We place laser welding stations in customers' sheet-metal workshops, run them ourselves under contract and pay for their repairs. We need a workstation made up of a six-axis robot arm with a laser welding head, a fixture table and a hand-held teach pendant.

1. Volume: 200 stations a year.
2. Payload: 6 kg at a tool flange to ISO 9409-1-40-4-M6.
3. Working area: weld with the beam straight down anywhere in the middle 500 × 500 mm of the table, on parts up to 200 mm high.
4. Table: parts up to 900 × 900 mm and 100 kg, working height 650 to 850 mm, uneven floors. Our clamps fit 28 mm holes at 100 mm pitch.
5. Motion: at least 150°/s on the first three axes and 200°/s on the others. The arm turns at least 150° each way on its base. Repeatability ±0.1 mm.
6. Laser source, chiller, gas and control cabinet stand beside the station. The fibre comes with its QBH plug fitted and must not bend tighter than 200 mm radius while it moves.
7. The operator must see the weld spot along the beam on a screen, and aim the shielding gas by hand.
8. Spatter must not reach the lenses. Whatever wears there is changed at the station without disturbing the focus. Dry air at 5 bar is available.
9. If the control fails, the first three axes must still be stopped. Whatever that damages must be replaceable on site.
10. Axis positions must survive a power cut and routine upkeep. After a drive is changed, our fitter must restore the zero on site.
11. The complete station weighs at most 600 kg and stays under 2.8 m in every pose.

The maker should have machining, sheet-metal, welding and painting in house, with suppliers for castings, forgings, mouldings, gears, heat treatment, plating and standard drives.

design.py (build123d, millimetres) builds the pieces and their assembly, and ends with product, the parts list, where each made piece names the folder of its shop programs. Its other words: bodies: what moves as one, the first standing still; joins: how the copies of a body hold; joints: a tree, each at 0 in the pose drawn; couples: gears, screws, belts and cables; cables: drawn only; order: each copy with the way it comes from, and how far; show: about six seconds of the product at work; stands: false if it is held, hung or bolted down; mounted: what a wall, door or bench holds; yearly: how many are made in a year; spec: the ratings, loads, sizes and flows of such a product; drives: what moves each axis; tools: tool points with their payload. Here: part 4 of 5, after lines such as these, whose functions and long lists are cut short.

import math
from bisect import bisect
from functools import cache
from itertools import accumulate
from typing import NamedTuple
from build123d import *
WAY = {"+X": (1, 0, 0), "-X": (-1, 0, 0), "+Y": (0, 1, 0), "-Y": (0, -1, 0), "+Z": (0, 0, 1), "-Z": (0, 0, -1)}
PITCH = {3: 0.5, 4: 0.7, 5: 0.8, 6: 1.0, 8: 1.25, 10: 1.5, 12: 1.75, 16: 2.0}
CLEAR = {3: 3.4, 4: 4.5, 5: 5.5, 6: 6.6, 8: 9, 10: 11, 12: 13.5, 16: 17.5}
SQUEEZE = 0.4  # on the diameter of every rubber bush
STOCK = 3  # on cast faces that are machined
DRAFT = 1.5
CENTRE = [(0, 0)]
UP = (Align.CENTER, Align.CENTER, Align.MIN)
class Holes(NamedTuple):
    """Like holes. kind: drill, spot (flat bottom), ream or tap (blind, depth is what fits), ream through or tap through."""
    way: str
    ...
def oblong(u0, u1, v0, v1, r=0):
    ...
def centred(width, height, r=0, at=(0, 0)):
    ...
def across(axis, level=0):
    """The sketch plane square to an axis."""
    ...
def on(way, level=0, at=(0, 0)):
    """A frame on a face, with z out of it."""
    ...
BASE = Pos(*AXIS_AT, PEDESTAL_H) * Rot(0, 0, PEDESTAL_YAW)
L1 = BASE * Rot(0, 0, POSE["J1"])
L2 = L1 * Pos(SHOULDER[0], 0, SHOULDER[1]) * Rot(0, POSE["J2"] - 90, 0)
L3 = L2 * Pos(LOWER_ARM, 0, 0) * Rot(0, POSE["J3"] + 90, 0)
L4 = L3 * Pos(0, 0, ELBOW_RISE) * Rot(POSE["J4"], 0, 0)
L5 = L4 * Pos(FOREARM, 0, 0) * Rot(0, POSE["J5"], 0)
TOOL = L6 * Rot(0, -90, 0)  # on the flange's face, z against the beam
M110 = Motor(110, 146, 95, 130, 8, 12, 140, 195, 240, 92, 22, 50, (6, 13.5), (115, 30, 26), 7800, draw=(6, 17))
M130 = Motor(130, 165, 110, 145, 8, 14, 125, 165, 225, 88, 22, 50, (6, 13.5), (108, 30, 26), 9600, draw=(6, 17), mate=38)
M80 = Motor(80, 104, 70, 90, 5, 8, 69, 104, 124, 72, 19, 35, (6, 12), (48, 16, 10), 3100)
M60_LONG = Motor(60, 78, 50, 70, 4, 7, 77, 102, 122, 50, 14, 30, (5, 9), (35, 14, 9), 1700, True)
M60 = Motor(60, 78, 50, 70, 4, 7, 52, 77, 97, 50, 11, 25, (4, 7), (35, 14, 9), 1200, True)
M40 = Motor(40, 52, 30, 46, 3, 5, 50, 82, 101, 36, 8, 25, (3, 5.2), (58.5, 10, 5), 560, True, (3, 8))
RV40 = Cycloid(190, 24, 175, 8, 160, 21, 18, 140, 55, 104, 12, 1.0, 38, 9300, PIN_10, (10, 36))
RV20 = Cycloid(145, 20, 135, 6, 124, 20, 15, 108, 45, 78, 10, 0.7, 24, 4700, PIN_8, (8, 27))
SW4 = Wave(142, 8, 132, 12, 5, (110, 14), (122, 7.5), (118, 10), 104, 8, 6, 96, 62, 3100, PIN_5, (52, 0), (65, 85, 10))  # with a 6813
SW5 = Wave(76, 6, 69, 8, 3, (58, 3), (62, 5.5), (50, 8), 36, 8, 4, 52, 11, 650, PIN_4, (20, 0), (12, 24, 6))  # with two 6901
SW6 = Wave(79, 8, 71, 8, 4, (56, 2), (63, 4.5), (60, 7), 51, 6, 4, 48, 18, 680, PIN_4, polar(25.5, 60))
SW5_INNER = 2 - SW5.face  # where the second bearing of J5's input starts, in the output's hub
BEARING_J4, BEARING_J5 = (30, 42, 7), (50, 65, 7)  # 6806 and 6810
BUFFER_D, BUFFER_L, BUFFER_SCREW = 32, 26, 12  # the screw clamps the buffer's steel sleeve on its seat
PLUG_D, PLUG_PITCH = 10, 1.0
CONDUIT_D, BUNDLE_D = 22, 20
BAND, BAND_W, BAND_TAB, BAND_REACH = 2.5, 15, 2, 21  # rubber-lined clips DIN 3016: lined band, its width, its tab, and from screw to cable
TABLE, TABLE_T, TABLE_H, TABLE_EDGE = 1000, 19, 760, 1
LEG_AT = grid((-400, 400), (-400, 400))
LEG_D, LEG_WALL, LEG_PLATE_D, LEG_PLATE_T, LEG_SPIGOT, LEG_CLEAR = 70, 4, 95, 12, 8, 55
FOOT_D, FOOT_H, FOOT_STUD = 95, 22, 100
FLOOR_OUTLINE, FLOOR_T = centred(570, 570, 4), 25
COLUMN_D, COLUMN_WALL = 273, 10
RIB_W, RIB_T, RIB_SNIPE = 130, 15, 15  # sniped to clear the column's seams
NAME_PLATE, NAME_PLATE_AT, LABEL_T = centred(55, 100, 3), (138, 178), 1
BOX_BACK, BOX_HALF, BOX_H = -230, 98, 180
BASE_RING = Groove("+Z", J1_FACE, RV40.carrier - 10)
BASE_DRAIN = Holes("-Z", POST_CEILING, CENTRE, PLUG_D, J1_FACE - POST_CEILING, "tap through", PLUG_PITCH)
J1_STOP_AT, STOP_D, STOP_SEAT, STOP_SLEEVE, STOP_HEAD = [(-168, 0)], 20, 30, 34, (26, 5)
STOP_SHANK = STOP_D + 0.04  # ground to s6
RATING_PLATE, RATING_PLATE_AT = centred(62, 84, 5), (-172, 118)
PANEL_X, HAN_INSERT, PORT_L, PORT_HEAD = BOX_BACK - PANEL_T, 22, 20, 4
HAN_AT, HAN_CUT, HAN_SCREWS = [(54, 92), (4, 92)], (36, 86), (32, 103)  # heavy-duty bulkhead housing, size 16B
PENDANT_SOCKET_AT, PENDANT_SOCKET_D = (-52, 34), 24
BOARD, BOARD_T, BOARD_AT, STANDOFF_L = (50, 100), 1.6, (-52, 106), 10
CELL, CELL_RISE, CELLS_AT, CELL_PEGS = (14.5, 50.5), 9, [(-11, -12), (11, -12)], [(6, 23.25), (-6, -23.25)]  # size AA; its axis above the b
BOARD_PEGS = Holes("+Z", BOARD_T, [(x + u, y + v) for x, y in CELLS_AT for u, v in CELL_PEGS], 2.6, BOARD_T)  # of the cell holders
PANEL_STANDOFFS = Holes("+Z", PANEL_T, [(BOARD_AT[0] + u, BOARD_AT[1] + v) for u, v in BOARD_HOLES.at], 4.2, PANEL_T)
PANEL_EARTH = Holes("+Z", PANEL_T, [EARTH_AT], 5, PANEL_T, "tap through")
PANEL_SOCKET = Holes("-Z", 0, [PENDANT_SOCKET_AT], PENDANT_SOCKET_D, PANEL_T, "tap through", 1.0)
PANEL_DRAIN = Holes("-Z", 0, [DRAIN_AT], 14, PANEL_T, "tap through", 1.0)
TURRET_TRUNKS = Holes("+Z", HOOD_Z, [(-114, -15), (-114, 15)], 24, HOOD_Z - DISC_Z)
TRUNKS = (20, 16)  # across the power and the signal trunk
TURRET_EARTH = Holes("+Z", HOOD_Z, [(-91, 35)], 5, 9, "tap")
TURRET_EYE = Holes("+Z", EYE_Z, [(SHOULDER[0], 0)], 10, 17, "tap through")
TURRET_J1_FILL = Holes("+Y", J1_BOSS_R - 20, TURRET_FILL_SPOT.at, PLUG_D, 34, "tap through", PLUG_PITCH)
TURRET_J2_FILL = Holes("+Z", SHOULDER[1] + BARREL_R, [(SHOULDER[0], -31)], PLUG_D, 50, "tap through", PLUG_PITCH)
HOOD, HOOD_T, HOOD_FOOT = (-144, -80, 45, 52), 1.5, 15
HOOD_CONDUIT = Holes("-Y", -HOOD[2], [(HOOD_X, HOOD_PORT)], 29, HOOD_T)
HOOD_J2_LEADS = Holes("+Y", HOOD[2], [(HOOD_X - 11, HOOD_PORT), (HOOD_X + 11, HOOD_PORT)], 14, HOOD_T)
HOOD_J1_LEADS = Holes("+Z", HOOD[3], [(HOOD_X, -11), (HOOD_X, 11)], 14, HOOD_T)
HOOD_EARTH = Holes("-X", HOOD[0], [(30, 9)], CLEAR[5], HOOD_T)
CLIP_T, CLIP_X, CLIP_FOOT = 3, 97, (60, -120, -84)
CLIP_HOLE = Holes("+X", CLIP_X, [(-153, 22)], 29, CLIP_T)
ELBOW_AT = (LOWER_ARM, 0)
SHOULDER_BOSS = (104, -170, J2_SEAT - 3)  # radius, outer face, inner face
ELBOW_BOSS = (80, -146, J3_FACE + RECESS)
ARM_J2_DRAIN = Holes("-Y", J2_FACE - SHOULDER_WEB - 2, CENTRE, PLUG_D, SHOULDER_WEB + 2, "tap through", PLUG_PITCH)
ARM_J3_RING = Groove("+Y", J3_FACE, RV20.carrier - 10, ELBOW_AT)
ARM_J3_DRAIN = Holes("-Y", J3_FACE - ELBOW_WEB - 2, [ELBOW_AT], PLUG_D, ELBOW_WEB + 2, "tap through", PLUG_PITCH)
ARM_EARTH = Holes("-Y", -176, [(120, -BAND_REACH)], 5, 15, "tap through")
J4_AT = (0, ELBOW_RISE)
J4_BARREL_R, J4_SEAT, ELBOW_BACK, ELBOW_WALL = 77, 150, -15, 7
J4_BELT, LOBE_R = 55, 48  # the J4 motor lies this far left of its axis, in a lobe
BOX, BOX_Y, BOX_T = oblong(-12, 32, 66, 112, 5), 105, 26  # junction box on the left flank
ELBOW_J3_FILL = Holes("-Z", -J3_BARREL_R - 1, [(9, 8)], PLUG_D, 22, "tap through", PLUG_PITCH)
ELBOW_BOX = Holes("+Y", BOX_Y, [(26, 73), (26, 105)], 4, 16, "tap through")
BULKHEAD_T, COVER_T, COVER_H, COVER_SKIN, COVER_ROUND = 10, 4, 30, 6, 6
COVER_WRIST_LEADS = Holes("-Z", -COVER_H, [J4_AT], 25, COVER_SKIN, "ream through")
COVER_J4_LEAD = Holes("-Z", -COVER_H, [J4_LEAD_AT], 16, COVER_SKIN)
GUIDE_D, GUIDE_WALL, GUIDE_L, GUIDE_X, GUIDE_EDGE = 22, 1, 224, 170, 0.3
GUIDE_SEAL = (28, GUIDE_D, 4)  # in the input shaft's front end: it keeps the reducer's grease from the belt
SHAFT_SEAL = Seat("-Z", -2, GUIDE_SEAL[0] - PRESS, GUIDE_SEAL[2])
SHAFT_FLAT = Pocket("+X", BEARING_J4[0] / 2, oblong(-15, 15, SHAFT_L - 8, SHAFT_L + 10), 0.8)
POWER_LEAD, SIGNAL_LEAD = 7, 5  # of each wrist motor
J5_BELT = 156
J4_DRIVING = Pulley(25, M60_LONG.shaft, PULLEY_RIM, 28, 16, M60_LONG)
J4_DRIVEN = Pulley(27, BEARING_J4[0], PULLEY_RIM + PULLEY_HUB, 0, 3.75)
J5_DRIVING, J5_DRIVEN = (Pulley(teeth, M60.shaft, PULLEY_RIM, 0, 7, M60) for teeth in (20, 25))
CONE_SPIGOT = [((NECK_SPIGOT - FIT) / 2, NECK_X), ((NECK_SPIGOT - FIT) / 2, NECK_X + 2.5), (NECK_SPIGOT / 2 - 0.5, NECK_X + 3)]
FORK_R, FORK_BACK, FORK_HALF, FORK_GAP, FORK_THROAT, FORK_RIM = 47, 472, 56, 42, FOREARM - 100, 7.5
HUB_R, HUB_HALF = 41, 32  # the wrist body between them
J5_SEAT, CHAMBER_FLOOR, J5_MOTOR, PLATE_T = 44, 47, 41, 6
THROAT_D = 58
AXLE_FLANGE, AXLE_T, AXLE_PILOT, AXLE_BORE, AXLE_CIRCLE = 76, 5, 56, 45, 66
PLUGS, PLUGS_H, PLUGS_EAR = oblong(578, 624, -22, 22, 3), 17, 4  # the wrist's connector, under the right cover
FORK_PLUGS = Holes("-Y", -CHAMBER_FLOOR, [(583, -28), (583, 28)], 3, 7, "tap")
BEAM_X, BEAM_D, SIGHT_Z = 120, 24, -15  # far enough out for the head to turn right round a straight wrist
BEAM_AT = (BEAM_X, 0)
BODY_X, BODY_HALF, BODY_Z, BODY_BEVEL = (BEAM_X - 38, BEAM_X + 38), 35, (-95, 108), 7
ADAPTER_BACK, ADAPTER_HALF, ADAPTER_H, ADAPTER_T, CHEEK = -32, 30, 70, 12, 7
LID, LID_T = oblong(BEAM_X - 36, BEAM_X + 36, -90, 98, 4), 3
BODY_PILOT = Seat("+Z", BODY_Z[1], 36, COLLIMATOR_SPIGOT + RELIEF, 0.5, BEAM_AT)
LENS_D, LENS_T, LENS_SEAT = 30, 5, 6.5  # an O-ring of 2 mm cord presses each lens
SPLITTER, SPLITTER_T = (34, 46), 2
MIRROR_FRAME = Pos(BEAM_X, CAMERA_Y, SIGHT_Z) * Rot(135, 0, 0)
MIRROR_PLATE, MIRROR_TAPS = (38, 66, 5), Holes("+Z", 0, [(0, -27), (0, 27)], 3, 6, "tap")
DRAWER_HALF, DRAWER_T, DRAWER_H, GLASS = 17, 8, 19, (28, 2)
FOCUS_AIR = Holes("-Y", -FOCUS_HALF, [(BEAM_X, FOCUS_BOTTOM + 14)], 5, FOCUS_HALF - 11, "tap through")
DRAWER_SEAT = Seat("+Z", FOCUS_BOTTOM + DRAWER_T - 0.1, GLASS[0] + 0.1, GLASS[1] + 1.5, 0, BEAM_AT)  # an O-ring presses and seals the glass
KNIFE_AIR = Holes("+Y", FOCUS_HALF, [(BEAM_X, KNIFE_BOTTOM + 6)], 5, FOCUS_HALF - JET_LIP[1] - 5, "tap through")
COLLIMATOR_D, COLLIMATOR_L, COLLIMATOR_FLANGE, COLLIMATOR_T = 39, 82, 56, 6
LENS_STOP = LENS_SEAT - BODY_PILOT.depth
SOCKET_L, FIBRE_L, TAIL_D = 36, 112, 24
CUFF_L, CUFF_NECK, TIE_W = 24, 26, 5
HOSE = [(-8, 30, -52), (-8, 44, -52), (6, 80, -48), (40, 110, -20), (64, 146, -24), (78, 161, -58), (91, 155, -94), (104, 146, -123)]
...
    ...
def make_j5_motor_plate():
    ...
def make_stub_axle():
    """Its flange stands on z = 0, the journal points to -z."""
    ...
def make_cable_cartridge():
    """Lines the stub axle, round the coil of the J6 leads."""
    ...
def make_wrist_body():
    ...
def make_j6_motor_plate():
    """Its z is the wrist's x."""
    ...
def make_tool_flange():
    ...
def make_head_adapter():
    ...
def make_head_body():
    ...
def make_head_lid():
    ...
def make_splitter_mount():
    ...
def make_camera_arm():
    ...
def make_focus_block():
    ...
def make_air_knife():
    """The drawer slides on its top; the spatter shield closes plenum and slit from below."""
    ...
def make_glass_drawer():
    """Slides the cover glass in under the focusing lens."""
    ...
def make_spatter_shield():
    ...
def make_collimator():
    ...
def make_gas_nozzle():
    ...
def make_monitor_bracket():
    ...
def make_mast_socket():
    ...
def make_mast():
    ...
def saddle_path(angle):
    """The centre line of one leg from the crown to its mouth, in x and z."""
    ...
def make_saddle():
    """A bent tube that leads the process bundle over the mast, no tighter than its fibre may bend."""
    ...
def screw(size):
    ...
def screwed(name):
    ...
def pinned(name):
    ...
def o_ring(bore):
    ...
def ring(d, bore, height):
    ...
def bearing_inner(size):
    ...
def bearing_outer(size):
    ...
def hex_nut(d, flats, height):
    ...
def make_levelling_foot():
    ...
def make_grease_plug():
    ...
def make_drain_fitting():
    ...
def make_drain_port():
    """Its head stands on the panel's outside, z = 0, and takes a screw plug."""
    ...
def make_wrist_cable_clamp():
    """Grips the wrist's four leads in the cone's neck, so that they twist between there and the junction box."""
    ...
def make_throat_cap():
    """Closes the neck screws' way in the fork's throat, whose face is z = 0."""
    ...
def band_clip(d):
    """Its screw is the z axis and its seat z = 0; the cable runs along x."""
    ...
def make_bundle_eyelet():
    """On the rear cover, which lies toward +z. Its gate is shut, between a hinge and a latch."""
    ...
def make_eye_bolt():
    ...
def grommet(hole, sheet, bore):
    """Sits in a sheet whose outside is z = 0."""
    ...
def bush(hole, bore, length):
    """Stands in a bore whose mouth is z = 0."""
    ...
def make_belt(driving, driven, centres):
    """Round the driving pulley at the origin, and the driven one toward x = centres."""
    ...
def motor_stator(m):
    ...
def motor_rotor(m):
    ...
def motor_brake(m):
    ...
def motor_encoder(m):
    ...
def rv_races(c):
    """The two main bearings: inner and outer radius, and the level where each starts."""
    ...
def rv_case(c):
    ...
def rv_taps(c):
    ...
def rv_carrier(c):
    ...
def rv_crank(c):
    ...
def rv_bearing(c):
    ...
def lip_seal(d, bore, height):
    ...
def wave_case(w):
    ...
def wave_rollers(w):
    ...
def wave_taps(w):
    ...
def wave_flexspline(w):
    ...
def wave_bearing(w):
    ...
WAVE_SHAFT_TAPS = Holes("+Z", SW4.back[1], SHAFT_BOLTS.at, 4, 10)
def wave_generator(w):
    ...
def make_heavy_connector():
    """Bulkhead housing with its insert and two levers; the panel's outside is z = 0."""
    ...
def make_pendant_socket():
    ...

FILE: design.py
def make_cell_holder():
    """Its pegs snap into the battery board, whose top is z = 0."""
    d, length = CELL
    with BuildPart() as holder:
        block(centred(17, length + 7.5, 1), 0, 12)
        rod(d, -length / 2, length / 2, "Y", (0, CELL_RISE), mode=Mode.SUBTRACT)
        block(centred(d + 0.1, length), CELL_RISE - 0.5, 12, mode=Mode.SUBTRACT)
        for at in CELL_PEGS:
            rod(BOARD_PEGS.d, -BOARD_T, 0, at=at)
    return holder.part


def make_earth_lug():
    with BuildPart() as lug:
        rod(10, 0, 1, bore=5.3)
        block(oblong(4, 16, -2.5, 2.5), 0, 1)
        rod(4.6, 9, 18, "X", (0, 2.4))
    return lug.part


def make_junction_box():
    with BuildPart() as box:
        block(BOX, BOX_Y, BOX_Y + BOX_T, "Y")
        rod(25, BOX[2][1], BOX[2][1] + 8, at=(8, BOX_Y + BOX_T / 2))
        machine(Holes("+Y", BOX_Y + BOX_T, ELBOW_BOX.at, CLEAR[4], BOX_T))
    return box.part


def make_wrist_connector():
    """The plugs of J5's and J6's leads meet the harness here."""
    with BuildPart() as part:
        block(PLUGS, -CHAMBER_FLOOR - PLUGS_H, -CHAMBER_FLOOR, "Y")
        block(centred(10, 66, 4, (FORK_PLUGS.at[0][0], 0)), -CHAMBER_FLOOR - PLUGS_EAR, -CHAMBER_FLOOR, "Y")
        machine(Holes("+Y", -CHAMBER_FLOOR, FORK_PLUGS.at, CLEAR[3], PLUGS_EAR))
    return part.part


MONITOR_TAPS = Holes("-X", BRACKET_X, VESA.at, 4, 8)


def monitor_screen(mode=Mode.ADD):
    block(centred(MONITOR[0] - 22, MONITOR[1] - 26, 0, (MONITOR_AT[0], MONITOR_AT[1] + 2)), BRACKET_X + MONITOR[2] - 3, BRACKET_X + MONITOR[2] - (mode == Mode.ADD), "X", mode)


def make_monitor():
    with BuildPart() as monitor:
        block(centred(*MONITOR[:2], 4, MONITOR_AT), BRACKET_X, BRACKET_X + MONITOR[2], "X")
        monitor_screen(Mode.SUBTRACT)
        machine(MONITOR_TAPS)
    return monitor.part


def make_monitor_screen():
    with BuildPart() as screen:
        monitor_screen()
    return screen.part


def make_splitter():
    with BuildPart() as glass:
        block(centred(*SPLITTER), 0, SPLITTER_T)
    return glass.part


def make_mirror():
    with BuildPart() as mirror:
        block(centred(*MIRROR_PLATE[:2], 3), 0, MIRROR_PLATE[2])
        machine(Holes("+Z", MIRROR_PLATE[2], MIRROR_TAPS.at, CLEAR[3], MIRROR_PLATE[2]))
    return mirror.part


def make_lens_tube():
    with BuildPart() as tube:
        turn([(9, -8), (12, -8), (12, 0), (20, 0), (20, 8), (16.5, 10), (16.5, 80), (9, 80)])
    return tube.part


def make_camera():
    with BuildPart() as camera:
        block(centred(46, 46, 5), 98, 150)
        rod(10, 150, 160)
    return camera.part


def make_fibre_socket():
    with BuildPart() as socket:
        turn([(8, -10), (12, -10), (12, 0), (19, 0), (19, SOCKET_L - 8), (17, SOCKET_L - 6), (17, SOCKET_L), (8, SOCKET_L)])
    return socket.part


def make_fibre_plug():
    """The fibre ends 16 behind its tip, at the collimating lens's focus."""
    with BuildPart() as plug:
        turn([(0, 4), (7.98, 4), (7.98, SOCKET_L), (15, SOCKET_L), (15, SOCKET_L + 70), (TAIL_D / 2, SOCKET_L + 85), (TAIL_D / 2, SOCKET_L + FIBRE_L), (0, SOCKET_L + FIBRE_L)])
    return plug.part


def make_sleeve_cuff():
    """Ends the bundle's sleeve on the fibre plug's tail, whose top is z = 0: it takes the pull, and the lines leave under it."""
    grip, neck = (TAIL_D - SQUEEZE) / 2, CUFF_NECK / 2
    with BuildPart() as cuff:
        turn([(grip + 0.6, -CUFF_L), (20, -CUFF_L), (neck, 0), (neck, TIE_W + 2), (BUNDLE_D / 2, TIE_W + 2), (BUNDLE_D / 2, 0), (grip, 0), (grip, 1 - CUFF_L)])
    return cuff.part


def make_water_elbow():
    """On the fibre socket's left."""
    with BuildPart() as elbow:
        block(centred(20, 16, 3, (0, 8)), 19, 62, "Y")
        rod(16, -46, 0, at=(0, 52))
    return elbow.part


def make_air_fitting():
    with BuildPart() as fitting:
        turn([(1.3, -5), (2.5, -5), (2.5, 0), (5.5, 0), (5.5, 14), (3, 14), (3, 6), (1.3, 6)])
    return fitting.part


def make_gas_hose():
    """Ball-jointed, and bent to the weld spot by hand. An M10 x 1 stud in the adapter's cheek takes the 6 mm tube, an M8 socket the nozzle."""
    path = Edge.make_spline([Vector(p) for p in HOSE[1:-1]], [Vector(b) - Vector(a) for a, b in (HOSE[:2], HOSE[-2:])])
    links = round(path.length / HOSE_D)
    joints, bore = [*(path @ (k / links) for k in range(links + 1)), Vector(HOSE[-1])], NOZZLE_BORE / 2
    with BuildPart() as hose:
        mouth = HOSE[0][1]
        turn([(bore, mouth), (3, mouth), (3, HOSE_INLET[1]), (5, HOSE_INLET[1]), (5, mouth), (7, mouth), (7, mouth + 6), (4, mouth + 6), (4, HOSE[1][1]), (bore, HOSE[1][1])], "Y", HOSE[0][::2])
        for a, b in zip(joints, joints[1:]):
            length = (b - a).length
            neck = [(6, 9), (6, length), (4, length), (4, length - 10), (bore, length - 10)] if b == joints[-1] else [(4, 8), (4, length), (bore, length)]
            add(spun([(3, -5), (5.5, -5), (HOSE_D / 2 + 0.5, 0, 6), *neck, (bore, 3), (3, 2)]).moved(Location(Plane(a, z_dir=b - a))))
    return hose.part


# ================================================================ bought: teach pendant
def make_pendant_back():
    with BuildPart() as back:
        block(PENDANT_SHAPE, 0, PENDANT_SEAM)
        chamfer(back.edges().group_by(Axis.Z)[0], 8)
    return back.part


def make_pendant_front():
    with BuildPart() as front:
        block(PENDANT_SHAPE, PENDANT_SEAM, PENDANT_H)
        fillet(front.edges().group_by(Axis.Z)[-1], 6)
        block(oblong(-126, -76, -162, -136, 8), PENDANT_SEAM, PENDANT_H - 6)
        for window in (SCREEN, KEYPAD):
            block(window, PENDANT_H - 3, PENDANT_H, mode=Mode.SUBTRACT)
    return front.part


def make_pendant_screen():
    with BuildPart() as screen:
        block(SCREEN, PENDANT_H - 3, PENDANT_H - 1)
    return screen.part


def make_pendant_keypad():
    with BuildPart() as keypad:
        block(KEYPAD, PENDANT_H - 3, PENDANT_H - 1)
        with Locations(((KEYPAD[0][0] + KEYPAD[2][0]) / 2, (KEYPAD[0][1] + KEYPAD[2][1]) / 2, PENDANT_H - 1)):
            with GridLocations(17.5, 18.5, 6, 7):
                Box(13, 13, 2, align=UP)
    return keypad.part


def make_stop_button():
    with BuildPart() as button:
        turn([(0, 0), (11, 0), (11, 10), (16, 11), (16, 20, 6), (0, 22)])
    return button.part


def make_key_switch():
    with BuildPart() as switch:
        turn([(0, 0), (13, 0), (13, 6), (9, 9), (0, 9)])
        block([(-4, 9), (4, 9), (11, 18, 3), (11, 32, 8), (-11, 32, 8), (-11, 18, 3)], -1, 1, "Y")
        with BuildLine() as cord:
            Spline(*(Vector(p) - Vector(*KEY_SWITCH_AT, PENDANT_H) for p in KEY_CORD))
        with BuildSketch(Plane(cord.wire() @ 0, z_dir=cord.wire() % 0)):
            Circle(KEY_CORD_D / 2)
        sweep(path=cord.wire())
    return switch.part


def make_pendant_strap():
    with BuildPart() as strap:
        block([(-104, 4), (-130, -14, 20), (-136, -110, 30), (-124, -136), (-110, -136), (-116, -108, 20), (-112, -26, 10), (-101, -12)], 12, PENDANT_H - 2)
        prism(outline(PENDANT_SHAPE), "Z", 0, PENDANT_H, mode=Mode.SUBTRACT)
    return strap.part


def make_pendant_boot():
    with BuildPart() as boot:
        with BuildLine() as path:
            Spline(*BOOT, tangents=[(0, -1, 0), Vector(BOOT[-1]) - Vector(BOOT[-2])])
        with BuildSketch(Plane(BOOT[0], z_dir=(0, -1, 0))):
            Circle(9)
        sweep(path=path.wire())
    return boot.part


def make_cable_ferrite():
    length, bore = math.dist(*FERRITE), PENDANT_LEAD / 2
    with BuildPart() as ferrite:
        turn([(bore, 0), (bore + 1, 0), (FERRITE_D / 2, 7), (FERRITE_D / 2, length - 7), (bore + 1, length), (bore, length)])
    return ferrite.part


# ================================================================ assembly
DRAIN_FRAME, PORT_FRAME = BASE * BASE_DRAIN.frames()[0], PANEL_FRAME * PANEL_DRAIN.frames()[0]
HOOD_LUG_FRAME = HOOD_FRAME * on("+X", HOOD[0] + HOOD_T, HOOD_EARTH.at[0]) * Rot(0, 0, 180)
PLUG_FRAMES = [PORT_FRAME * Pos(0, 0, PORT_HEAD), L1 * TURRET_J1_FILL.frames()[0], L1 * TURRET_J2_FILL.frames(-2)[0],
               L2 * ARM_J2_DRAIN.frames()[0], L2 * ARM_J3_DRAIN.frames()[0], L3 * ELBOW_J3_FILL.frames(-1)[0]]
PULLEY_SETS = [frame * on("+X", (p.motor.key[1] if p.motor else SHAFT_FLAT.level - SHAFT_FLAT.depth) + 5, (0, p.set_at)) for p, frame in PULLEYS.values()]
ARM_LUG_FRAME = L2 * ARM_EARTH.frames()[0]
SMALL_GROMMETS = [HOOD_FRAME * f for f in HOOD_J1_LEADS.frames() + HOOD_J2_LEADS.frames()]
AIR_FRAMES = [TOOL * holes.frames()[0] for holes in (KNIFE_AIR, FOCUS_AIR)]
SADDLE_MOUTHS = [SADDLE_FRAME * Pos(x, 0, z) * Rot(0, a + math.copysign(90, a), 0) for a in (SADDLE_FRONT, SADDLE_REAR) for x, z in saddle_path(a)[-1:]]
FIBRE_FRAME = COLLIMATOR_FRAME * Pos(0, 0, COLLIMATOR_L)
CUFF_FRAME = FIBRE_FRAME * Pos(0, 0, SOCKET_L + FIBRE_L)
FERRITE_FRAME = Location(Plane(FERRITE[0], z_dir=Vector(FERRITE[1]) - Vector(FERRITE[0])))
SPLITTER_FRAME = TOOL * Pos(*BEAM_AT, SIGHT_Z) * Rot(-45, 0, 0)
RATING_FRAME = BASE * on("+Y", BOX_HALF + lean(BOX_H - RATING_PLATE_AT[1] - 2 * STOCK), RATING_PLATE_AT) * Rot(DRAFT, 0, 0)

if __name__ == "__main__":
    leg_tube, leg_head, leg_sole, foot, nut, rib = make_leg_tube(), make_leg_head(), make_leg_sole(), make_levelling_foot(), hex_nut(16, 24, 14.8), make_rib()
    case_40, carrier_40, crank_40, bearing_40, seal_40 = rv_case(RV40), rv_carrier(RV40), rv_crank(RV40), rv_bearing(RV40), lip_seal(RV40.carrier + 12, RV40.carrier, 5)
    crank_20, bearing_20, bearing_j5, pinion_40, side_cover = rv_crank(RV20), rv_bearing(RV20), wave_bearing(SW5), make_pinion_40(), make_side_cover()
    connector, standoff, plug, buffer = make_heavy_connector(), ring(4.2, 3, STANDOFF_L), make_grease_plug(), ring(BUFFER_D, BUFFER_SCREW + 0.5, BUFFER_L)
    lens, air_fitting, conduit_clip, bundle_clip = ring(LENS_D, 0, LENS_T), make_air_fitting(), band_clip(CONDUIT_D), band_clip(BUNDLE_D)
    cell_holder, cell = make_cell_holder(), ring(CELL[0], 0, CELL[1])
    assembly = Compound(children=[
        TABLE_FRAME * make_table_top(),  # Table top-1
        *[Pos(*at, LEG_CLEAR + LEG_PLATE_T) * leg_tube for at in LEG_AT],  # Leg tube
        *[Pos(*at, TABLE_H - TABLE_T) * Rot(180, 0, 0) * leg_head for at in LEG_AT],  # Leg head
        *[Pos(*at, LEG_CLEAR) * leg_sole for at in LEG_AT],  # Leg sole
        *[Pos(*at) * foot for at in LEG_AT],  # Levelling foot
        *[Pos(*at, LEG_CLEAR - 14.8) * nut for at in LEG_AT],  # Lock nut
        FLOOR * make_floor_plate(),  # Floor plate-1
        FLOOR * Pos(0, 0, FLOOR_T) * make_column(),  # Column-1
        *[FLOOR * Rot(0, 0, a) * Pos(COLUMN_D / 2, RIB_T / 2, FLOOR_T) * Rot(90, 0, 0) * rib for a in range(0, 360, 90)],  # Rib
        BASE * make_top_plate(),  # Top plate-1
        FLOOR * Pos(*NAME_PLATE_AT, FLOOR_T) * make_name_plate(),  # Name plate-1
        *pinned("Foot dowel"),  # Foot dowel
        *pinned("Foot diamond pin"),  # Foot diamond pin

        BASE * make_base(),  # Base-1
        STOP_FRAME * make_stop_pin(),  # Stop pin-1
        STOP_FRAME * ring(BUFFER_D, STOP_SHANK, STOP_SLEEVE),  # Stop sleeve-1
        DRAIN_FRAME * make_drain_fitting(),  # Drain fitting-1
        PORT_FRAME * make_drain_port(),  # Drain port-1
        RATING_FRAME * make_rating_plate(),  # Rating plate-1
        PANEL_FRAME * make_connector_plate(),  # Connector plate-1
        PANEL_FRAME * Pos(*HAN_AT[0]) * connector,  # Power connector-1
        PANEL_FRAME * Pos(*HAN_AT[1]) * connector,  # Signal connector-1
        PANEL_FRAME * PANEL_SOCKET.frames()[0] * make_pendant_socket(),  # Pendant socket-1
        *[f * make_earth_lug() for f in (PANEL_FRAME * PANEL_EARTH.frames()[0], L1 * TURRET_EARTH.frames()[0] * Rot(0, 0, 180), HOOD_LUG_FRAME, ARM_LUG_FRAME)],  # Earth lug
        HOOD_LUG_FRAME * Pos(0, 0, 1) * hex_nut(5, 8, 4.7),  # Earth nut-1
        *[PANEL_FRAME * Pos(*at) * standoff for at in PANEL_STANDOFFS.at],  # Standoff
        BOARD_FRAME * make_battery_board(),  # Battery board-1
        *[BOARD_FRAME * Pos(*at, BOARD_T) * cell_holder for at in CELLS_AT],  # Cell holder
        *[BOARD_FRAME * Pos(*at, BOARD_T + CELL_RISE) * on("+Y", -CELL[1] / 2) * cell for at in CELLS_AT],  # Lithium cell

        L1 * make_turret(),  # Turret-1
        HOOD_FRAME * make_junction_hood(),  # Junction hood-1
        L1 * TURRET_TRUNKS.frames()[0] * bush(TURRET_TRUNKS.d, TRUNKS[1], 20),  # Signal cable clamp-1
        L1 * TURRET_TRUNKS.frames()[1] * bush(TURRET_TRUNKS.d, TRUNKS[0], 20),  # Power cable clamp-1
        *[f * grommet(14, HOOD_T, 10) for f in SMALL_GROMMETS],  # Lead grommet
        HOOD_FRAME * HOOD_CONDUIT.frames()[0] * grommet(29, HOOD_T, CONDUIT_D),  # Hood grommet-1
        CLIP_FRAME * make_conduit_bracket(),  # Conduit bracket-1
        CLIP_FRAME * CLIP_HOLE.frames()[0] * grommet(29, CLIP_T, CONDUIT_D),  # Bracket grommet-1
        OUTRIGGER_FRAME * make_outrigger(),  # Outrigger-1
        *[f * conduit_clip for f in CONDUIT_CLIPS],  # Conduit clip
        *[f * bundle_clip for f in BUNDLE_CLIPS],  # Bundle clip
        L1 * TURRET_EYE.frames()[0] * Rot(0, 0, 30) * make_eye_bolt(),  # Eye bolt-1
        L2 * make_lower_arm(),  # Lower arm-1
        RING_FRAMES[0] * make_shoulder_ring(),  # Shoulder ring-1
        RING_FRAMES[1] * make_elbow_ring(),  # Elbow ring-1
        L2 * on("-Y", SHOULDER_BOSS[1]) * make_shoulder_cap(),  # Shoulder cap-1
        L2 * on("-Y", ELBOW_BOSS[1], ELBOW_AT) * make_elbow_cap(),  # Elbow cap-1
        L3 * make_elbow_housing(),  # Elbow housing-1
        L3 * make_junction_box(),  # Junction box-1
        *[f * buffer for f in BUFFER_FRAMES],  # Buffer
        *[f * plug for f in PLUG_FRAMES],  # Grease plug

        *[f * case_40 for f in (J1_CASE, J2_CASE)],  # Reducer 40E case
        *[f * carrier_40 for f in (J1_OUT, J2_OUT)],  # Reducer 40E carrier
        *[f * Pos(*at) * crank_40 for f in (J1_OUT, J2_OUT) for at in RV40.cranks],  # Reducer 40E crank
        *[f * Pos(0, 0, z) * bearing_40 for f in (J1_CASE, J2_CASE) for z in rv_races(RV40)[2]],  # Reducer 40E main bearing
        *[f * Pos(0, 0, -RV40.thick - RV40.nose) * seal_40 for f in (J1_CASE, J2_CASE)],  # Reducer 40E lip seal
        J3_CASE * rv_case(RV20),  # Reducer 20E case-1
        J3_OUT * rv_carrier(RV20),  # Reducer 20E carrier-1
        *[J3_OUT * Pos(*at) * crank_20 for at in RV20.cranks],  # Reducer 20E crank
        *[J3_CASE * Pos(0, 0, z) * bearing_20 for z in rv_races(RV20)[2]],  # Reducer 20E main bearing
        J3_CASE * Pos(0, 0, -RV20.thick - RV20.nose) * lip_seal(RV20.carrier + 12, RV20.carrier, 5),  # Reducer 20E lip seal-1
        *[f * Pos(0, 0, 9.35) * o_ring(RV40.pilot - 3) for f in (J1_CASE, J2_CASE)],  # Case O-ring 40E
        *[f * Pos(0, 0, -RV40.face - 0.5) * o_ring(BASE_RING.bore) for f in (J1_OUT, J2_OUT)],  # Output O-ring 40E
        J3_CASE * Pos(0, 0, 9.35) * o_ring(RV20.pilot - 3),  # Case O-ring 20E-1
        J3_OUT * Pos(0, 0, -RV20.face - 0.5) * o_ring(ARM_J3_RING.bore),  # Output O-ring 20E-1
        *[ROTOR[j] * pinion_40 for j in (1, 2)],  # Pinion 40E
        ROTOR[3] * make_pinion_20(),  # Pinion 20E-1

        STATOR[1] * motor_stator(M110),  # J1 motor-1
        ROTOR[1] * motor_rotor(M110),  # J1 motor rotor-1
        STATOR[1] * motor_brake(M110),  # J1 motor brake-1
        STATOR[1] * motor_encoder(M110),  # J1 motor encoder-1
        STATOR[1] * Pos(0, 0, -0.5) * o_ring(M110.pilot),  # J1 motor O-ring-1
        STATOR[2] * motor_stator(M130),  # J2 motor-1
        ROTOR[2] * motor_rotor(M130),  # J2 motor rotor-1
        STATOR[2] * motor_brake(M130),  # J2 motor brake-1
        STATOR[2] * motor_encoder(M130),  # J2 motor encoder-1
        STATOR[2] * Pos(0, 0, -0.5) * o_ring(M130.pilot),  # J2 motor O-ring-1
        STATOR[3] * motor_stator(M80),  # J3 motor-1
        ROTOR[3] * motor_rotor(M80),  # J3 motor rotor-1
        STATOR[3] * motor_brake(M80),  # J3 motor brake-1
        STATOR[3] * motor_encoder(M80),  # J3 motor encoder-1
        STATOR[3] * Pos(0, 0, -0.5) * o_ring(M80.pilot),  # J3 motor O-ring-1
        STATOR[4] * motor_stator(M60_LONG),  # J4 motor-1
        ROTOR[4] * motor_rotor(M60_LONG),  # J4 motor rotor-1
        STATOR[4] * motor_brake(M60_LONG),  # J4 motor brake-1
        STATOR[4] * motor_encoder(M60_LONG),  # J4 motor encoder-1
        STATOR[5] * motor_stator(M60),  # Wrist motor-1
        ROTOR[5] * motor_rotor(M60),  # Wrist motor rotor-1
        STATOR[5] * motor_brake(M60),  # Wrist motor brake-1
        STATOR[5] * motor_encoder(M60),  # Wrist motor encoder-1
        STATOR[6] * motor_stator(M40),  # J6 motor-1
        ROTOR[6] * motor_rotor(M40),  # J6 motor rotor-1
        STATOR[6] * motor_brake(M40),  # J6 motor brake-1
        STATOR[6] * motor_encoder(M40),  # J6 motor encoder-1

        J4_CASE * wave_case(SW4),  # J4 circular spline-1
        J4_CASE * wave_rollers(SW4),  # J4 crossed roller bearing-1
        J4_CASE * Pos(0, 0, -SW4.thick - SW4.nose[1]) * lip_seal(SW4.race + 6, SW4.race, 2),  # J4 lip seal-1
        J4_OUT * wave_flexspline(SW4),  # J4 flexspline-1
        J4_CASE * wave_generator(SW4),  # J4 wave generator-1
        J4_CASE * Pos(0, 0, SW4.balls_at) * wave_bearing(SW4),  # J4 input bearing-1
        SHAFT_FRAME * make_input_shaft(),  # Input shaft-1
        SHAFT_FRAME * on("-Z", SHAFT_SEAL.level + SHAFT_SEAL.depth) * lip_seal(*GUIDE_SEAL),  # Guide tube seal-1
        L4 * on("-X", GUIDE_X) * make_guide_tube(),  # Guide tube-1
        BULKHEAD_FRAME * make_bulkhead(),  # Bulkhead-1
        L3 * on("-X", ELBOW_BACK, J4_AT) * bearing_outer(BEARING_J4),  # Shaft bearing outer-1
        L3 * on("-X", ELBOW_BACK, J4_AT) * bearing_inner(BEARING_J4),  # Shaft bearing inner-1
        PULLEYS["J4 motor pulley"][1] * make_j4_motor_pulley(),  # J4 motor pulley-1
        PULLEYS["Pulley 27"][1] * make_pulley_27(),  # Pulley 27-1
        PULLEYS["Pulley 20"][1] * make_pulley_20(),  # Pulley 20-1
        PULLEYS["Pulley 25"][1] * make_pulley_25(),  # Pulley 25-1
        *[f * screw("ISO4026 M4x5") for f in PULLEY_SETS],  # Pulley set screw
        PULLEYS["J4 motor pulley"][1] * Rot(0, 0, -90) * make_belt(J4_DRIVING, J4_DRIVEN, J4_BELT),  # J4 belt-1
        COVER_FRAME * make_rear_cover(),  # Rear cover-1
        COVER_FRAME * COVER_WRIST_LEADS.frames(-COVER_SKIN)[0] * make_guide_bush(),  # Guide bush-1
        COVER_FRAME * COVER_J4_LEAD.frames()[0] * grommet(COVER_J4_LEAD.d, COVER_SKIN, POWER_LEAD + SIGNAL_LEAD + 0.5),  # J4 lead grommet-1
        COVER_FRAME * make_bundle_eyelet(),  # Bundle eyelet-1

        L4 * make_forearm_cone(),  # Forearm cone-1
        L4 * on("+X", CONE_SPIGOT[-1][1]) * make_wrist_cable_clamp(),  # Wrist cable clamp-1
        L4 * make_fork(),  # Fork-1
        L4 * on("+X", FORK_THROAT) * make_throat_cap(),  # Throat cap-1
        L4 * make_wrist_connector(),  # Wrist connector-1
        *[f * side_cover for f in SIDE_FRAMES],  # Side cover
        PLATE_FRAME * make_j5_motor_plate(),  # J5 motor plate-1
        PULLEYS["Pulley 20"][1] * make_belt(J5_DRIVING, J5_DRIVEN, J5_BELT),  # J5 belt-1
        J5_CASE * wave_case(SW5),  # J5 circular spline-1
        J5_CASE * wave_rollers(SW5),  # J5 crossed roller bearing-1
        J5_CASE * Pos(0, 0, -SW5.thick - SW5.nose[1]) * lip_seal(SW5.race + 6, SW5.race, 2),  # J5 lip seal-1
        J5_OUT * wave_flexspline(SW5),  # J5 flexspline-1
        J5_CASE * wave_generator(SW5),  # J5 wave generator-1
        *[J5_CASE * Pos(0, 0, z) * bearing_j5 for z in (SW5.balls_at, SW5_INNER)],  # J5 input bearing
        AXLE_FRAME * make_stub_axle(),  # Stub axle-1
        AXLE_FRAME * Pos(0, 0, AXLE_T) * make_cable_cartridge(),  # Cable cartridge-1
        L5 * on("+Y", -HUB_HALF) * bearing_outer(BEARING_J5),  # Fork bearing outer-1
        L5 * on("+Y", -HUB_HALF) * bearing_inner(BEARING_J5),  # Fork bearing inner-1
        L5 * make_wrist_body(),  # Wrist body-1
        J6_PLATE_FRAME * make_j6_motor_plate(),  # J6 motor plate-1
        J6_CASE * wave_case(SW6),  # J6 circular spline-1
        J6_CASE * wave_rollers(SW6),  # J6 crossed roller bearing-1
        J6_CASE * Pos(0, 0, -SW6.thick - SW6.nose[1]) * lip_seal(SW6.race + 6, SW6.race, 2),  # J6 lip seal-1
        J6_OUT * wave_flexspline(SW6),  # J6 flexspline-1
        J6_CASE * wave_generator(SW6),  # J6 wave generator-1
        FLANGE_FRAME * make_tool_flange(),  # Tool flange-1

        TOOL * make_head_adapter(),  # Head adapter-1
        TOOL * make_head_body(),  # Head body-1
        TOOL * Location(across("Y", BODY_HALF + LID_T)) * make_head_lid(),  # Head lid-1
        TOOL * make_splitter_mount(),  # Splitter mount-1
        SPLITTER_FRAME * make_splitter(),  # Beam splitter-1
        TOOL * make_camera_arm(),  # Camera arm-1
        TOOL * MIRROR_FRAME * make_mirror(),  # Mirror-1
        LENS_TUBE_FRAME * make_lens_tube(),  # Camera lens-1
        LENS_TUBE_FRAME * Pos(0, 0, 80) * ring(36, 18, 18),  # Camera ring-1
        LENS_TUBE_FRAME * make_camera(),  # Camera-1
        COLLIMATOR_FRAME * make_collimator(),  # Collimator-1
        COLLIMATOR_FRAME * Pos(0, 0, LENS_STOP - LENS_T) * lens,  # Collimating lens-1
        TOOL * Pos(*BEAM_AT, BODY_Z[0] - LENS_SEAT) * lens,  # Focusing lens-1
        *[TOOL * Pos(*BEAM_AT, z) * o_ring(LENS_D - 4) for z in (BODY_Z[1] - BODY_PILOT.depth + 0.75, BODY_Z[0] - 0.75)],  # Lens O-ring
        FIBRE_FRAME * make_fibre_socket(),  # Fibre socket-1
        FIBRE_FRAME * make_water_elbow(),  # Water elbow-1
        FIBRE_FRAME * make_fibre_plug(),  # Fibre plug-1
        CUFF_FRAME * make_sleeve_cuff(),  # Sleeve cuff-1
        CUFF_FRAME * ring(CUFF_NECK + 2.6, CUFF_NECK, TIE_W),  # Sleeve tie-1
        TOOL * make_focus_block(),  # Focus block-1
        TOOL * make_glass_drawer(),  # Glass drawer-1
        TOOL * Pos(*BEAM_AT, DRAWER_SEAT.level - DRAWER_SEAT.depth) * ring(GLASS[0], 0, GLASS[1]),  # Cover glass-1
        TOOL * Pos(*BEAM_AT, DRAWER_SEAT.level - 0.6) * o_ring(GLASS[0] - 4),  # Glass O-ring-1
        TOOL * make_air_knife(),  # Air knife-1
        SHIELD_FRAME * make_spatter_shield(),  # Spatter shield-1
        *[f * air_fitting for f in AIR_FRAMES],  # Air fitting
        TOOL * make_gas_hose(),  # Gas hose-1
        NOZZLE_FRAME * make_gas_nozzle(),  # Gas nozzle-1

        L3 * make_monitor_bracket(),  # Monitor bracket-1
        L3 * BRACKET_LEAD.frames()[0] * grommet(14, BRACKET_T, 8),  # Monitor grommet-1
        L3 * make_monitor(),  # Monitor-1
        L3 * make_monitor_screen(),  # Monitor screen-1
        SOCKET_FRAME * make_mast_socket(),  # Mast socket-1
        MAST_FRAME * make_mast(),  # Mast-1
        SADDLE_FRAME * make_saddle(),  # Saddle-1
        *[f * bush(SADDLE_D - 2 * SADDLE_WALL, 21, 8) for f in SADDLE_MOUTHS],  # Saddle bush

        PENDANT * make_pendant_back(),  # Pendant back-1
        PENDANT * make_pendant_front(),  # Pendant front-1
        PENDANT * make_pendant_screen(),  # Pendant screen-1
        PENDANT * make_pendant_keypad(),  # Pendant keypad-1
        PENDANT * Pos(*STOP_AT, PENDANT_H) * make_stop_button(),  # Stop button-1
        PENDANT * Pos(*KEY_SWITCH_AT, PENDANT_H) * make_key_switch(),  # Key switch-1
        PENDANT * make_pendant_strap(),  # Pendant strap-1
        PENDANT * make_pendant_boot(),  # Pendant boot-1
        FERRITE_FRAME * make_cable_ferrite(),  # Cable ferrite-1

        *pinned("J1 dowel"),  # J1 dowel
        *pinned("J2 dowel"),  # J2 dowel
        *pinned("J3 dowel"),  # J3 dowel
        *pinned("Bulkhead dowel"),  # Bulkhead dowel
        *pinned("Bulkhead diamond pin"),  # Bulkhead diamond pin
        *pinned("J4 dowel"),  # J4 dowel
        *pinned("Neck dowel"),  # Neck dowel
        *pinned("J5 dowel"),  # J5 dowel
        *pinned("J6 dowel"),  # J6 dowel
        *pinned("Flange dowel"),  # Flange dowel
        *pinned("Head dowel"),  # Head dowel
        *pinned("Head diamond pin"),  # Head diamond pin
        *pinned("Focus block dowel"),  # Focus block dowel
        *pinned("Focus block diamond pin"),  # Focus block diamond pin

        *screwed("Table screw"),  # Table screw
        *screwed("Foot screw"),  # Foot screw
        *screwed("Connector plate screw"),  # Connector plate screw
        *screwed("Connector screw"),  # Connector screw
        *screwed("Board screw"),  # Board screw
        *screwed("Earth screw"),  # Earth screw
        *screwed("Floor clip screw"),  # Floor clip screw
        *screwed("J1 output screw"),  # J1 output screw
        *screwed("J1 case screw"),  # J1 case screw
        *screwed("J1 motor screw"),  # J1 motor screw
        *screwed("J1 pinion screw"),  # J1 pinion screw
        *screwed("Turret earth screw"),  # Turret earth screw
        *screwed("Hood screw"),  # Hood screw
        *screwed("Hood earth screw"),  # Hood earth screw
        *screwed("Bracket screw"),  # Bracket screw
        *screwed("Outrigger screw"),  # Outrigger screw
        *screwed("Outrigger clip screw"),  # Outrigger clip screw
        *screwed("J2 case screw"),  # J2 case screw
        *screwed("J2 motor screw"),  # J2 motor screw
        *screwed("J2 buffer screw"),  # J2 buffer screw
        *screwed("J2 pinion screw"),  # J2 pinion screw
        *screwed("J2 output screw"),  # J2 output screw
        *screwed("J3 output screw"),  # J3 output screw
        *screwed("J3 buffer screw"),  # J3 buffer screw
        *screwed("Lower clip screw"),  # Lower clip screw
        *screwed("Upper clip screw"),  # Upper clip screw
        *screwed("Arm earth screw"),  # Arm earth screw
        *screwed("Shoulder cap screw"),  # Shoulder cap screw
        *screwed("Elbow cap screw"),  # Elbow cap screw
        *screwed("J3 case screw"),  # J3 case screw
        *screwed("J3 motor screw"),  # J3 motor screw
        *screwed("J3 pinion set screw"),  # J3 pinion set screw
        *screwed("Junction box screw"),  # Junction box screw
        *screwed("J4 case screw"),  # J4 case screw
        *screwed("Input shaft screw"),  # Input shaft screw
        *screwed("Bulkhead screw"),  # Bulkhead screw
        *screwed("J4 motor screw"),  # J4 motor screw
        *screwed("Rear cover screw"),  # Rear cover screw
        *screwed("Eyelet screw"),  # Eyelet screw
        *screwed("Elbow clip screw"),  # Elbow clip screw
        *screwed("Mast socket screw"),  # Mast socket screw
        *screwed("Monitor screw"),  # Monitor screw
        *screwed("J4 output screw"),  # J4 output screw
        *screwed("Neck screw"),  # Neck screw
        *screwed("J5 case screw"),  # J5 case screw
        *screwed("J5 motor screw"),  # J5 motor screw
        *screwed("Motor plate screw"),  # Motor plate screw
        *screwed("Stub axle screw"),  # Stub axle screw
        *screwed("Wrist connector screw"),  # Wrist connector screw
        *screwed("Left cover screw"),  # Left cover screw
        *screwed("Right cover screw"),  # Right cover screw
        *screwed("J5 output screw"),  # J5 output screw
        *screwed("J6 motor screw"),  # J6 motor screw
        *screwed("J6 case screw"),  # J6 case screw
        *screwed("J6 hub screw"),  # J6 hub screw
        *screwed("Flange screw"),  # Flange screw
        *screwed("Adapter screw"),  # Adapter screw
        *screwed("Head screw"),  # Head screw
        *screwed("Lid screw"),  # Lid screw
        *screwed("Mount screw"),  # Mount screw
        *screwed("Camera arm screw"),  # Camera arm screw
        *screwed("Mirror screw"),  # Mirror screw
        *screwed("Collimator screw"),  # Collimator screw
        *screwed("Focus block screw"),  # Focus block screw
        *screwed("Shield screw"),  # Shield screw
        *screwed("Drawer screw"),  # Drawer screw
    ])


# ================================================================ product
ORANGE, RED_ORANGE, LEG_ORANGE, BLACK = "#e8823a paint", "#ee5214 paint", "#d8680f paint", "#1e1e21 paint"
STEEL, AL, CAST_AL, SHEET_AL, IRON = "mild steel S235", "aluminium 6061-T6", "aluminium A356", "aluminium 5052-H32", "cast iron"
ANODISED = "#b9b6a4 anodised aluminium"


def each(name, count=None):
    return [f"{name}-{k + 1}" for k in range(count or len(SCREWS[name].holes.at))]


def copies(names):
    """A list from "Turret, Buffer-2": a name without a number is its first copy."""
    return [name if name.rpartition("-")[2].isdigit() or name[0] == "@" else f"{name}-1" for name in names.split(", ")]


def made(name, material, finish, **more):
    return {name: {"folder": name.lower().replace(" ", "_"), "material": material, "finish": finish, **more}}


def bought(name, what, finish=None, grams=None, material=None, threads=None):
    more = {"finish": finish, "grams": grams and round(grams), "material": material, "threads": threads}
    return {name: {"bought": what, **{key: value for key, value in more.items() if value}}}


def tapped(holes):
    return [{"male": False, "d": holes.d, "pitch": holes.pitch, "from": tuple(f.position), "to": tuple((f * Pos(0, 0, -holes.depth)).position)} for f in holes.frames()]


def stud(d, pitch, start, end):
    return [{"male": True, "d": d, "pitch": pitch, "from": (0, 0, start), "to": (0, 0, end)}]


def servo(name, m, what, cap="#232326 plastic"):
    what = f"AC servo motor {what}, frame {m.frame}, with {'flying leads' if m.tapped else 'shaft oil seal'}, 24 V brake and 17-bit multi-turn encoder"
    return (bought(name, what, "#26262a paint", 0.52 * m.grams, "aluminium", tapped(m.holes) if m.tapped else None)
            | bought(f"{name} rotor", what, "steel", 0.25 * m.grams, "steel", tapped(m.draw_tap) if m.draw else None)
            | bought(f"{name} brake", what, "#26262a paint" if "plastic" in cap else cap, 0.18 * m.grams, "steel") | bought(f"{name} encoder", what, cap, 0.05 * m.grams))


def cycloid(size, c):
    name, what = f"Reducer {size}", f"cycloidal reducer RV-{size}-105"
    return (bought(f"{name} case", what, "blackened steel", 0.39 * c.grams, "steel") | bought(f"{name} carrier", what, "steel", 0.45 * c.grams, "steel", tapped(rv_taps(c)))
            | bought(f"{name} crank", what, "steel", None, "steel") | bought(f"{name} main bearing", what, "chrome", 0.04 * c.grams, "steel")
            | bought(f"{name} lip seal", what, "black rubber", 0.004 * c.grams, "rubber NBR"))


def wave(joint, w, size, fixed=0.45, output=0.35):
    what = f"strain wave reducer, {size}, 50:1, with crossed roller bearing{' and sealed ball bearings on its input' if w.balls else ''}"
    return (bought(f"{joint} circular spline", what, "steel", fixed * w.grams, "steel") | bought(f"{joint} crossed roller bearing", what, "chrome", None, "steel")
            | bought(f"{joint} lip seal", what, "black rubber", 0.004 * w.grams, "rubber NBR") | bought(f"{joint} flexspline", what, "steel", output * w.grams, "steel", tapped(wave_taps(w)))
            | bought(f"{joint} wave generator", what, "steel", None, "steel", tapped(WAVE_SHAFT_TAPS) if w is SW4 else None)
            | (bought(f"{joint} input bearing", what, "chrome", None, "steel") if w.balls else {}))


PENDANT_UNIT, MONITOR_UNIT = "teach pendant 24 V with two-channel stop button, key switch and enabling switch", "monitor 8 inch 12 V 6 W, VESA 75"
CAMERA_UNIT, FIBRE_UNIT = "C-mount camera 12 V 2 W with 75 mm lens", "QBH fibre connector, water-cooled"
PIECES = {}

for group in (
    made("Table top", STEEL, "#b3a98e steel"), made("Leg tube", STEEL, LEG_ORANGE), made("Leg head", STEEL, LEG_ORANGE),
    made("Leg sole", STEEL, LEG_ORANGE, threads=tapped(Holes("-Z", 0, CENTRE, 16, LEG_PLATE_T + LEG_SPIGOT))),
    made("Floor plate", STEEL, RED_ORANGE), made("Column", STEEL, RED_ORANGE), made("Rib", STEEL, RED_ORANGE), made("Top plate", STEEL, RED_ORANGE),
    made("Name plate", SHEET_AL, "#2b2420 anodised aluminium"), made("Rating plate", SHEET_AL, "#8d8582 anodised aluminium"),
    made("Base", IRON, BLACK), made("Connector plate", STEEL, BLACK), made("Battery board", "FR4", "green"), made("Stop pin", STEEL, "zinc steel"),
    made("Turret", IRON, ORANGE), made("Junction hood", "steel DC01", "#8e8b88 paint"), made("Conduit bracket", STEEL, ORANGE), made("Outrigger", STEEL, ORANGE),
    made("Pinion 40E", "case-hardening steel 16MnCr5", "steel"), made("Pinion 20E", "case-hardening steel 16MnCr5", "steel"),
    made("Lower arm", CAST_AL, ORANGE), made("Shoulder cap", SHEET_AL, ORANGE), made("Elbow cap", SHEET_AL, ORANGE),
    made("Shoulder ring", "structural steel S355", "blackened steel"), made("Elbow ring", "structural steel S355", "blackened steel"),
    made("Elbow housing", CAST_AL, ORANGE), made("Bulkhead", AL, ORANGE), made("Rear cover", AL, ORANGE),
    made("Input shaft", "steel C45", "steel"), made("Guide tube", "stainless steel 304", "stainless steel"), made("Guide bush", "acetal (POM)", "black plastic"),
    made("Pulley 20", AL, "aluminium"), made("Pulley 25", AL, "aluminium"), made("Pulley 27", AL, "aluminium"), made("J4 motor pulley", AL, "aluminium"),
    made("Forearm cone", CAST_AL, ORANGE), made("Fork", CAST_AL, ORANGE), made("Side cover", AL, ORANGE), made("J5 motor plate", STEEL, "zinc steel"),
    made("Stub axle", "steel C45", "steel"), made("Cable cartridge", "acetal (POM)", "white plastic"),
    made("Wrist body", CAST_AL, ORANGE), made("J6 motor plate", AL, ORANGE), made("Tool flange", "steel C45", "nickel"),
    made("Head adapter", AL, "#a9a9a8 anodised aluminium"), made("Head body", AL, ANODISED), made("Head lid", SHEET_AL, ANODISED), made("Splitter mount", AL, "#202020 anodised aluminium"),
    made("Camera arm", AL, ANODISED), made("Collimator", AL, "#a9a9a8 anodised aluminium"), made("Focus block", AL, ANODISED), made("Glass drawer", AL, ANODISED), made("Air knife", AL, ANODISED),
    made("Spatter shield", "stainless steel 304", "stainless steel"), made("Gas nozzle", "copper", "copper", threads=stud(8, PITCH[8], -2, -8)),
    made("Monitor bracket", STEEL, "#f2622a paint"), made("Mast socket", STEEL, "#dcdad6 paint"), made("Mast", "structural steel S355", "#dcdad6 paint"), made("Saddle", STEEL, "#dcdad6 paint"),
    servo("J1 motor", M110, "220 V 1.5 kW 5 N m 3000 rpm"), servo("J2 motor", M130, "220 V 1.5 kW 5 N m 3000 rpm"), servo("J3 motor", M80, "220 V 750 W 2.4 N m 3000 rpm", "#b4b1a6 aluminium"),
    servo("J4 motor", M60_LONG, "220 V 400 W 1.27 N m 3000 rpm, tapped flange"), servo("Wrist motor", M60, "220 V 200 W 0.64 N m 3000 rpm, tapped flange"),
    servo("J6 motor", M40, "220 V 100 W 0.32 N m 3000 rpm (6000 at most), tapped flange"),
    cycloid("40E", RV40), cycloid("20E", RV20), wave("J4", SW4, "size 32 hollow"), wave("J5", SW5, "size 20 flat", 0.32, 0.39), wave("J6", SW6, "size 17"),
    *(bought(name, f"ORING {bore:g}x2") for name, bore in (
        ("Case O-ring 40E", RV40.pilot - 3), ("Case O-ring 20E", RV20.pilot - 3), ("Output O-ring 40E", BASE_RING.bore), ("Output O-ring 20E", ARM_J3_RING.bore),
        ("J1 motor O-ring", M110.pilot), ("J2 motor O-ring", M130.pilot), ("J3 motor O-ring", M80.pilot), ("Lens O-ring", LENS_D - 4), ("Glass O-ring", GLASS[0] - 4))),
    *(bought(f"Shaft bearing {side}", "ball bearing 6806-2RS, 30 x 42 x 7", "steel", grams, "steel") for side, grams in (("outer", 16), ("inner", 9))),
    *(bought(f"Fork bearing {side}", "ball bearing 6810-2RS, 50 x 65 x 7", "steel", grams, "steel") for side, grams in (("outer", 34), ("inner", 18))),
    bought("J4 belt", "toothed belt HTD 240-5M-9", "black rubber", 9, "rubber CR"), bought("J5 belt", "toothed belt HTD 425-5M-9", "black rubber", 15, "rubber CR"),
    bought("Guide tube seal", "shaft seal 22 x 28 x 4", "black rubber", 2, "rubber NBR"),
    bought("Levelling foot", "levelling foot 95, stud M16 x 80", "chrome", 420, "steel", stud(16, 2, FOOT_H + 10, FOOT_STUD)), bought("Lock nut", "ISO4032 M16"), bought("Earth nut", "ISO4032 M5"),
    bought("Standoff", f"STANDOFF M3x{STANDOFF_L}"),
    bought("Cell holder", "holder for one AA cell, for a circuit board", "black plastic", 5), bought("Lithium cell", "lithium cell AA 3.6 V, 14.5 x 50.5", "#2f6f4a plastic", 18),
    bought("Pulley set screw", "ISO4026 M4x5"), *(bought(name, pin.size) for name, (pin, *_) in DOWELS.items() if name not in DIAMONDS),
    *(bought(name, f"diamond locating pin {pin.d} x {pin.length}, hardened, shank f7, head g6", "steel", None, "steel") for name, (pin, *_) in DOWELS.items() if name in DIAMONDS),
    bought("Grease plug", "screw plug DIN 906 M10 x 1", "zinc steel", 4, "steel", stud(PLUG_D, PLUG_PITCH, 0, -8)),
    bought("Eye bolt", "eye bolt DIN 580 M10", "zinc steel", 110, "steel", stud(10, 1.5, 0, -17)),
    bought("Drain fitting", "push-in fitting M10 x 1 for 8 mm tube", "nickel", 16, "brass", stud(PLUG_D, PLUG_PITCH, 0, -9)),
    bought("Drain port", "bulkhead push-in fitting M14 x 1 for 8 mm tube, with an M10 x 1 port", "nickel", 22, "brass",
           stud(PANEL_DRAIN.d, PANEL_DRAIN.pitch, 0, -PORT_L) + tapped(Holes("+Z", PORT_HEAD, CENTRE, PLUG_D, 10, "tap", PLUG_PITCH))),
    *(bought(f"{name} clip", f"rubber-lined clip DIN 3016, {d} x {BAND_W}, M6", "black rubber", 13, "steel") for name, d in (("Conduit", CONDUIT_D), ("Bundle", BUNDLE_D))),
    bought("Buffer", "urethane buffer 32 x 26 on a 20 mm steel sleeve", "#b4561c plastic", 55), bought("Stop sleeve", "urethane tube 32 x 20, 34 long", "#b4561c plastic", 20),
    *(bought(name, f"rubber grommet for a {hole} mm hole", "black rubber", hole / 5, "rubber EPDM") for name, hole in (
        ("Lead grommet", 14), ("Hood grommet", 29), ("Bracket grommet", 29),
        ("J4 lead grommet", COVER_J4_LEAD.d), ("Monitor grommet", 14))),
    *(bought(f"{name} cable clamp", f"split rubber cable clamp bush, {d} in a 24 mm hole", "black rubber", 8, "rubber EPDM") for name, d in zip(("Power", "Signal"), TRUNKS)),
    bought("Wrist cable clamp", "split rubber cable clamp bush, two 5 and two 7 in a 30 mm hole", "black rubber", 11, "rubber EPDM"),
    bought("Throat cap", f"rubber blanking cap for a {THROAT_D} mm hole", "black rubber", 13, "rubber EPDM"),
    bought("Saddle bush", "split rubber end bush with a PTFE lining, for a 24 mm tube bore", "#dcdad6 rubber", 2, "rubber EPDM"),
    bought("Power connector", "heavy-duty connector 16B, modular, 6 poles 40 A and 20 poles 16 A, 500 V", "#8f9294 paint", 240),
    bought("Signal connector", "heavy-duty connector 16B, 72 poles 10 A 250 V", "#8f9294 paint", 240),
    bought("Pendant socket", "circular connector M24, 17 poles, with plug", "black plastic", 70, None, stud(PENDANT_SOCKET_D, 1, 0, -12)), bought("Earth lug", "ring terminal M5, 2.5 mm2", "tin", 2, "copper"),
    bought("Junction box", "junction box with keyed connectors, 40 poles 10 A 250 V", "#2a292d plastic", 130),
    bought("Wrist connector", "connector block with keyed plugs, 24 poles 10 A 250 V", "#d9d6cc plastic", 40),
    bought("Sleeve cuff", "rubber breakout cuff for a 20 mm hose bundle", "black rubber", 14, "rubber EPDM"), bought("Sleeve tie", "cable tie 4.8 x 120", "white plastic", 1, "PA6"),
    bought("Cable ferrite", "moulded ferrite sleeve for a 9 mm cable", "#d8452c plastic", 28),
    bought("Bundle eyelet", "sliding eyelet with a hinged, latching gate, for a 20 mm hose bundle", "#2a292d plastic", 8),
    bought("Monitor", MONITOR_UNIT, "#1c1d1b plastic", 520, None, tapped(MONITOR_TAPS)), bought("Monitor screen", MONITOR_UNIT, "#111312 plastic", 130),
    bought("Camera lens", CAMERA_UNIT, "#141414 paint", 110, None, stud(24, 1, 0, -8)), bought("Camera ring", CAMERA_UNIT, "aluminium", 25), bought("Camera", CAMERA_UNIT, "#a3241a paint", 120),
    bought("Fibre socket", FIBRE_UNIT, "stainless steel", 150, None, stud(24, 1, 0, -10)), bought("Fibre plug", FIBRE_UNIT, "#b4b0b4 aluminium", 210), bought("Water elbow", FIBRE_UNIT, "#1d2030 plastic", 25),
    bought("Collimating lens", "fused silica lens 30, f 100", "clear", 8, "glass"), bought("Focusing lens", "fused silica lens 30, f 150", "clear", 8, "glass"),
    bought("Beam splitter", "dichroic beam splitter 34 x 46 x 2", "clear", 7, "glass"), bought("Cover glass", "cover glass 28 x 2", "clear", 3, "glass"),
    bought("Mirror", "mirror on a mounting plate 38 x 66", "#3a382c paint", 32), bought("Air fitting", "push-in fitting M5 for 6 mm tube", "nickel", 5, None, stud(5, 0.8, 0, -5)),
    bought("Gas hose", "ball-jointed hose 1/4 inch, M10 x 1 to M8", "#25257a plastic", 31, None,
           [{"male": True, "d": 10, "pitch": 1, "from": HOSE[0], "to": (HOSE[0][0], HOSE[0][1] - CHEEK, HOSE[0][2])},
            {"male": False, "d": 8, "pitch": 1.25, "from": HOSE[-1], "to": tuple(Vector(HOSE[-1]) + (Vector(HOSE[-2]) - Vector(HOSE[-1])).normalized() * 10)}]),
    bought("Pendant back", PENDANT_UNIT, "#1b1b1e plastic", 620), bought("Pendant front", PENDANT_UNIT, "#4b4a54 plastic", 420), bought("Pendant screen", PENDANT_UNIT, "#a5a18e plastic", 220),
    bought("Pendant keypad", PENDANT_UNIT, "#b9b8b4 plastic", 70), bought("Stop button", PENDANT_UNIT, "#ee4a30 plastic", 35), bought("Key switch", PENDANT_UNIT, "chrome", 45),
    bought("Pendant strap", PENDANT_UNIT, "#1e1b18 plastic", 40), bought("Pendant boot", PENDANT_UNIT, "#1e1b1b plastic", 25),
    *(bought(name, group.size) for name, group in SCREWS.items()),
):
    PIECES |= group


def point(frame, *at):
    return tuple(round(c, 3) for c in (frame * Pos(*at)).position)


def heading(frame, way):
    """A frame's axis, or a vector in it, as a direction of the product."""
    return tuple(round(c, 6) for c in ((frame * Pos(*WAY.get(way, way))).position - frame.position).normalized())


# ---------------------------------------------------------------- what moves as one
MOTORS = {1: ("J1 motor", 1), 2: ("J2 motor", 1), 3: ("J3 motor", 1), 4: ("J4 motor", 1), 5: ("Wrist motor", 1), 6: ("J6 motor", 1)}
CYCLOIDS = {1: ("Reducer 40E", 1), 2: ("Reducer 40E", 2), 3: ("Reducer 20E", 1)}
INPUTS = {4: "J4 wave generator, J4 input bearing", 5: "J5 wave generator, J5 input bearing-1, J5 input bearing-2", 6: "J6 wave generator"}
PINIONS = {1: "Pinion 40E-1", 2: "Pinion 40E-2", 3: "Pinion 20E-1"}
PENDANT_PARTS = "Pendant back, Pendant front, Pendant screen, Pendant keypad, Stop button, Key switch, Pendant strap, Pendant boot"


def stator(j):
    return "{0}-{1}, {0} brake-{1}, {0} encoder-{1}".format(*MOTORS[j])


def rotor(j):
    return "{0} rotor-{1}".format(*MOTORS[j])


def casing(j):
    name, k = CYCLOIDS.get(j, (f"J{j}", 1))
    if j in CYCLOIDS:
        return f"{name} case-{k}, {name} main bearing-{2 * k - 1}, {name} main bearing-{2 * k}, {name} lip seal-{k}"
    return f"{name} circular spline, {name} crossed roller bearing, {name} lip seal"


def carrier(j):
    return "{0} carrier-{1}".format(*CYCLOIDS[j])


def cranks(j):
    name, k = CYCLOIDS[j]
    return [f"{name} crank-{2 * k - 1}", f"{name} crank-{2 * k}"]
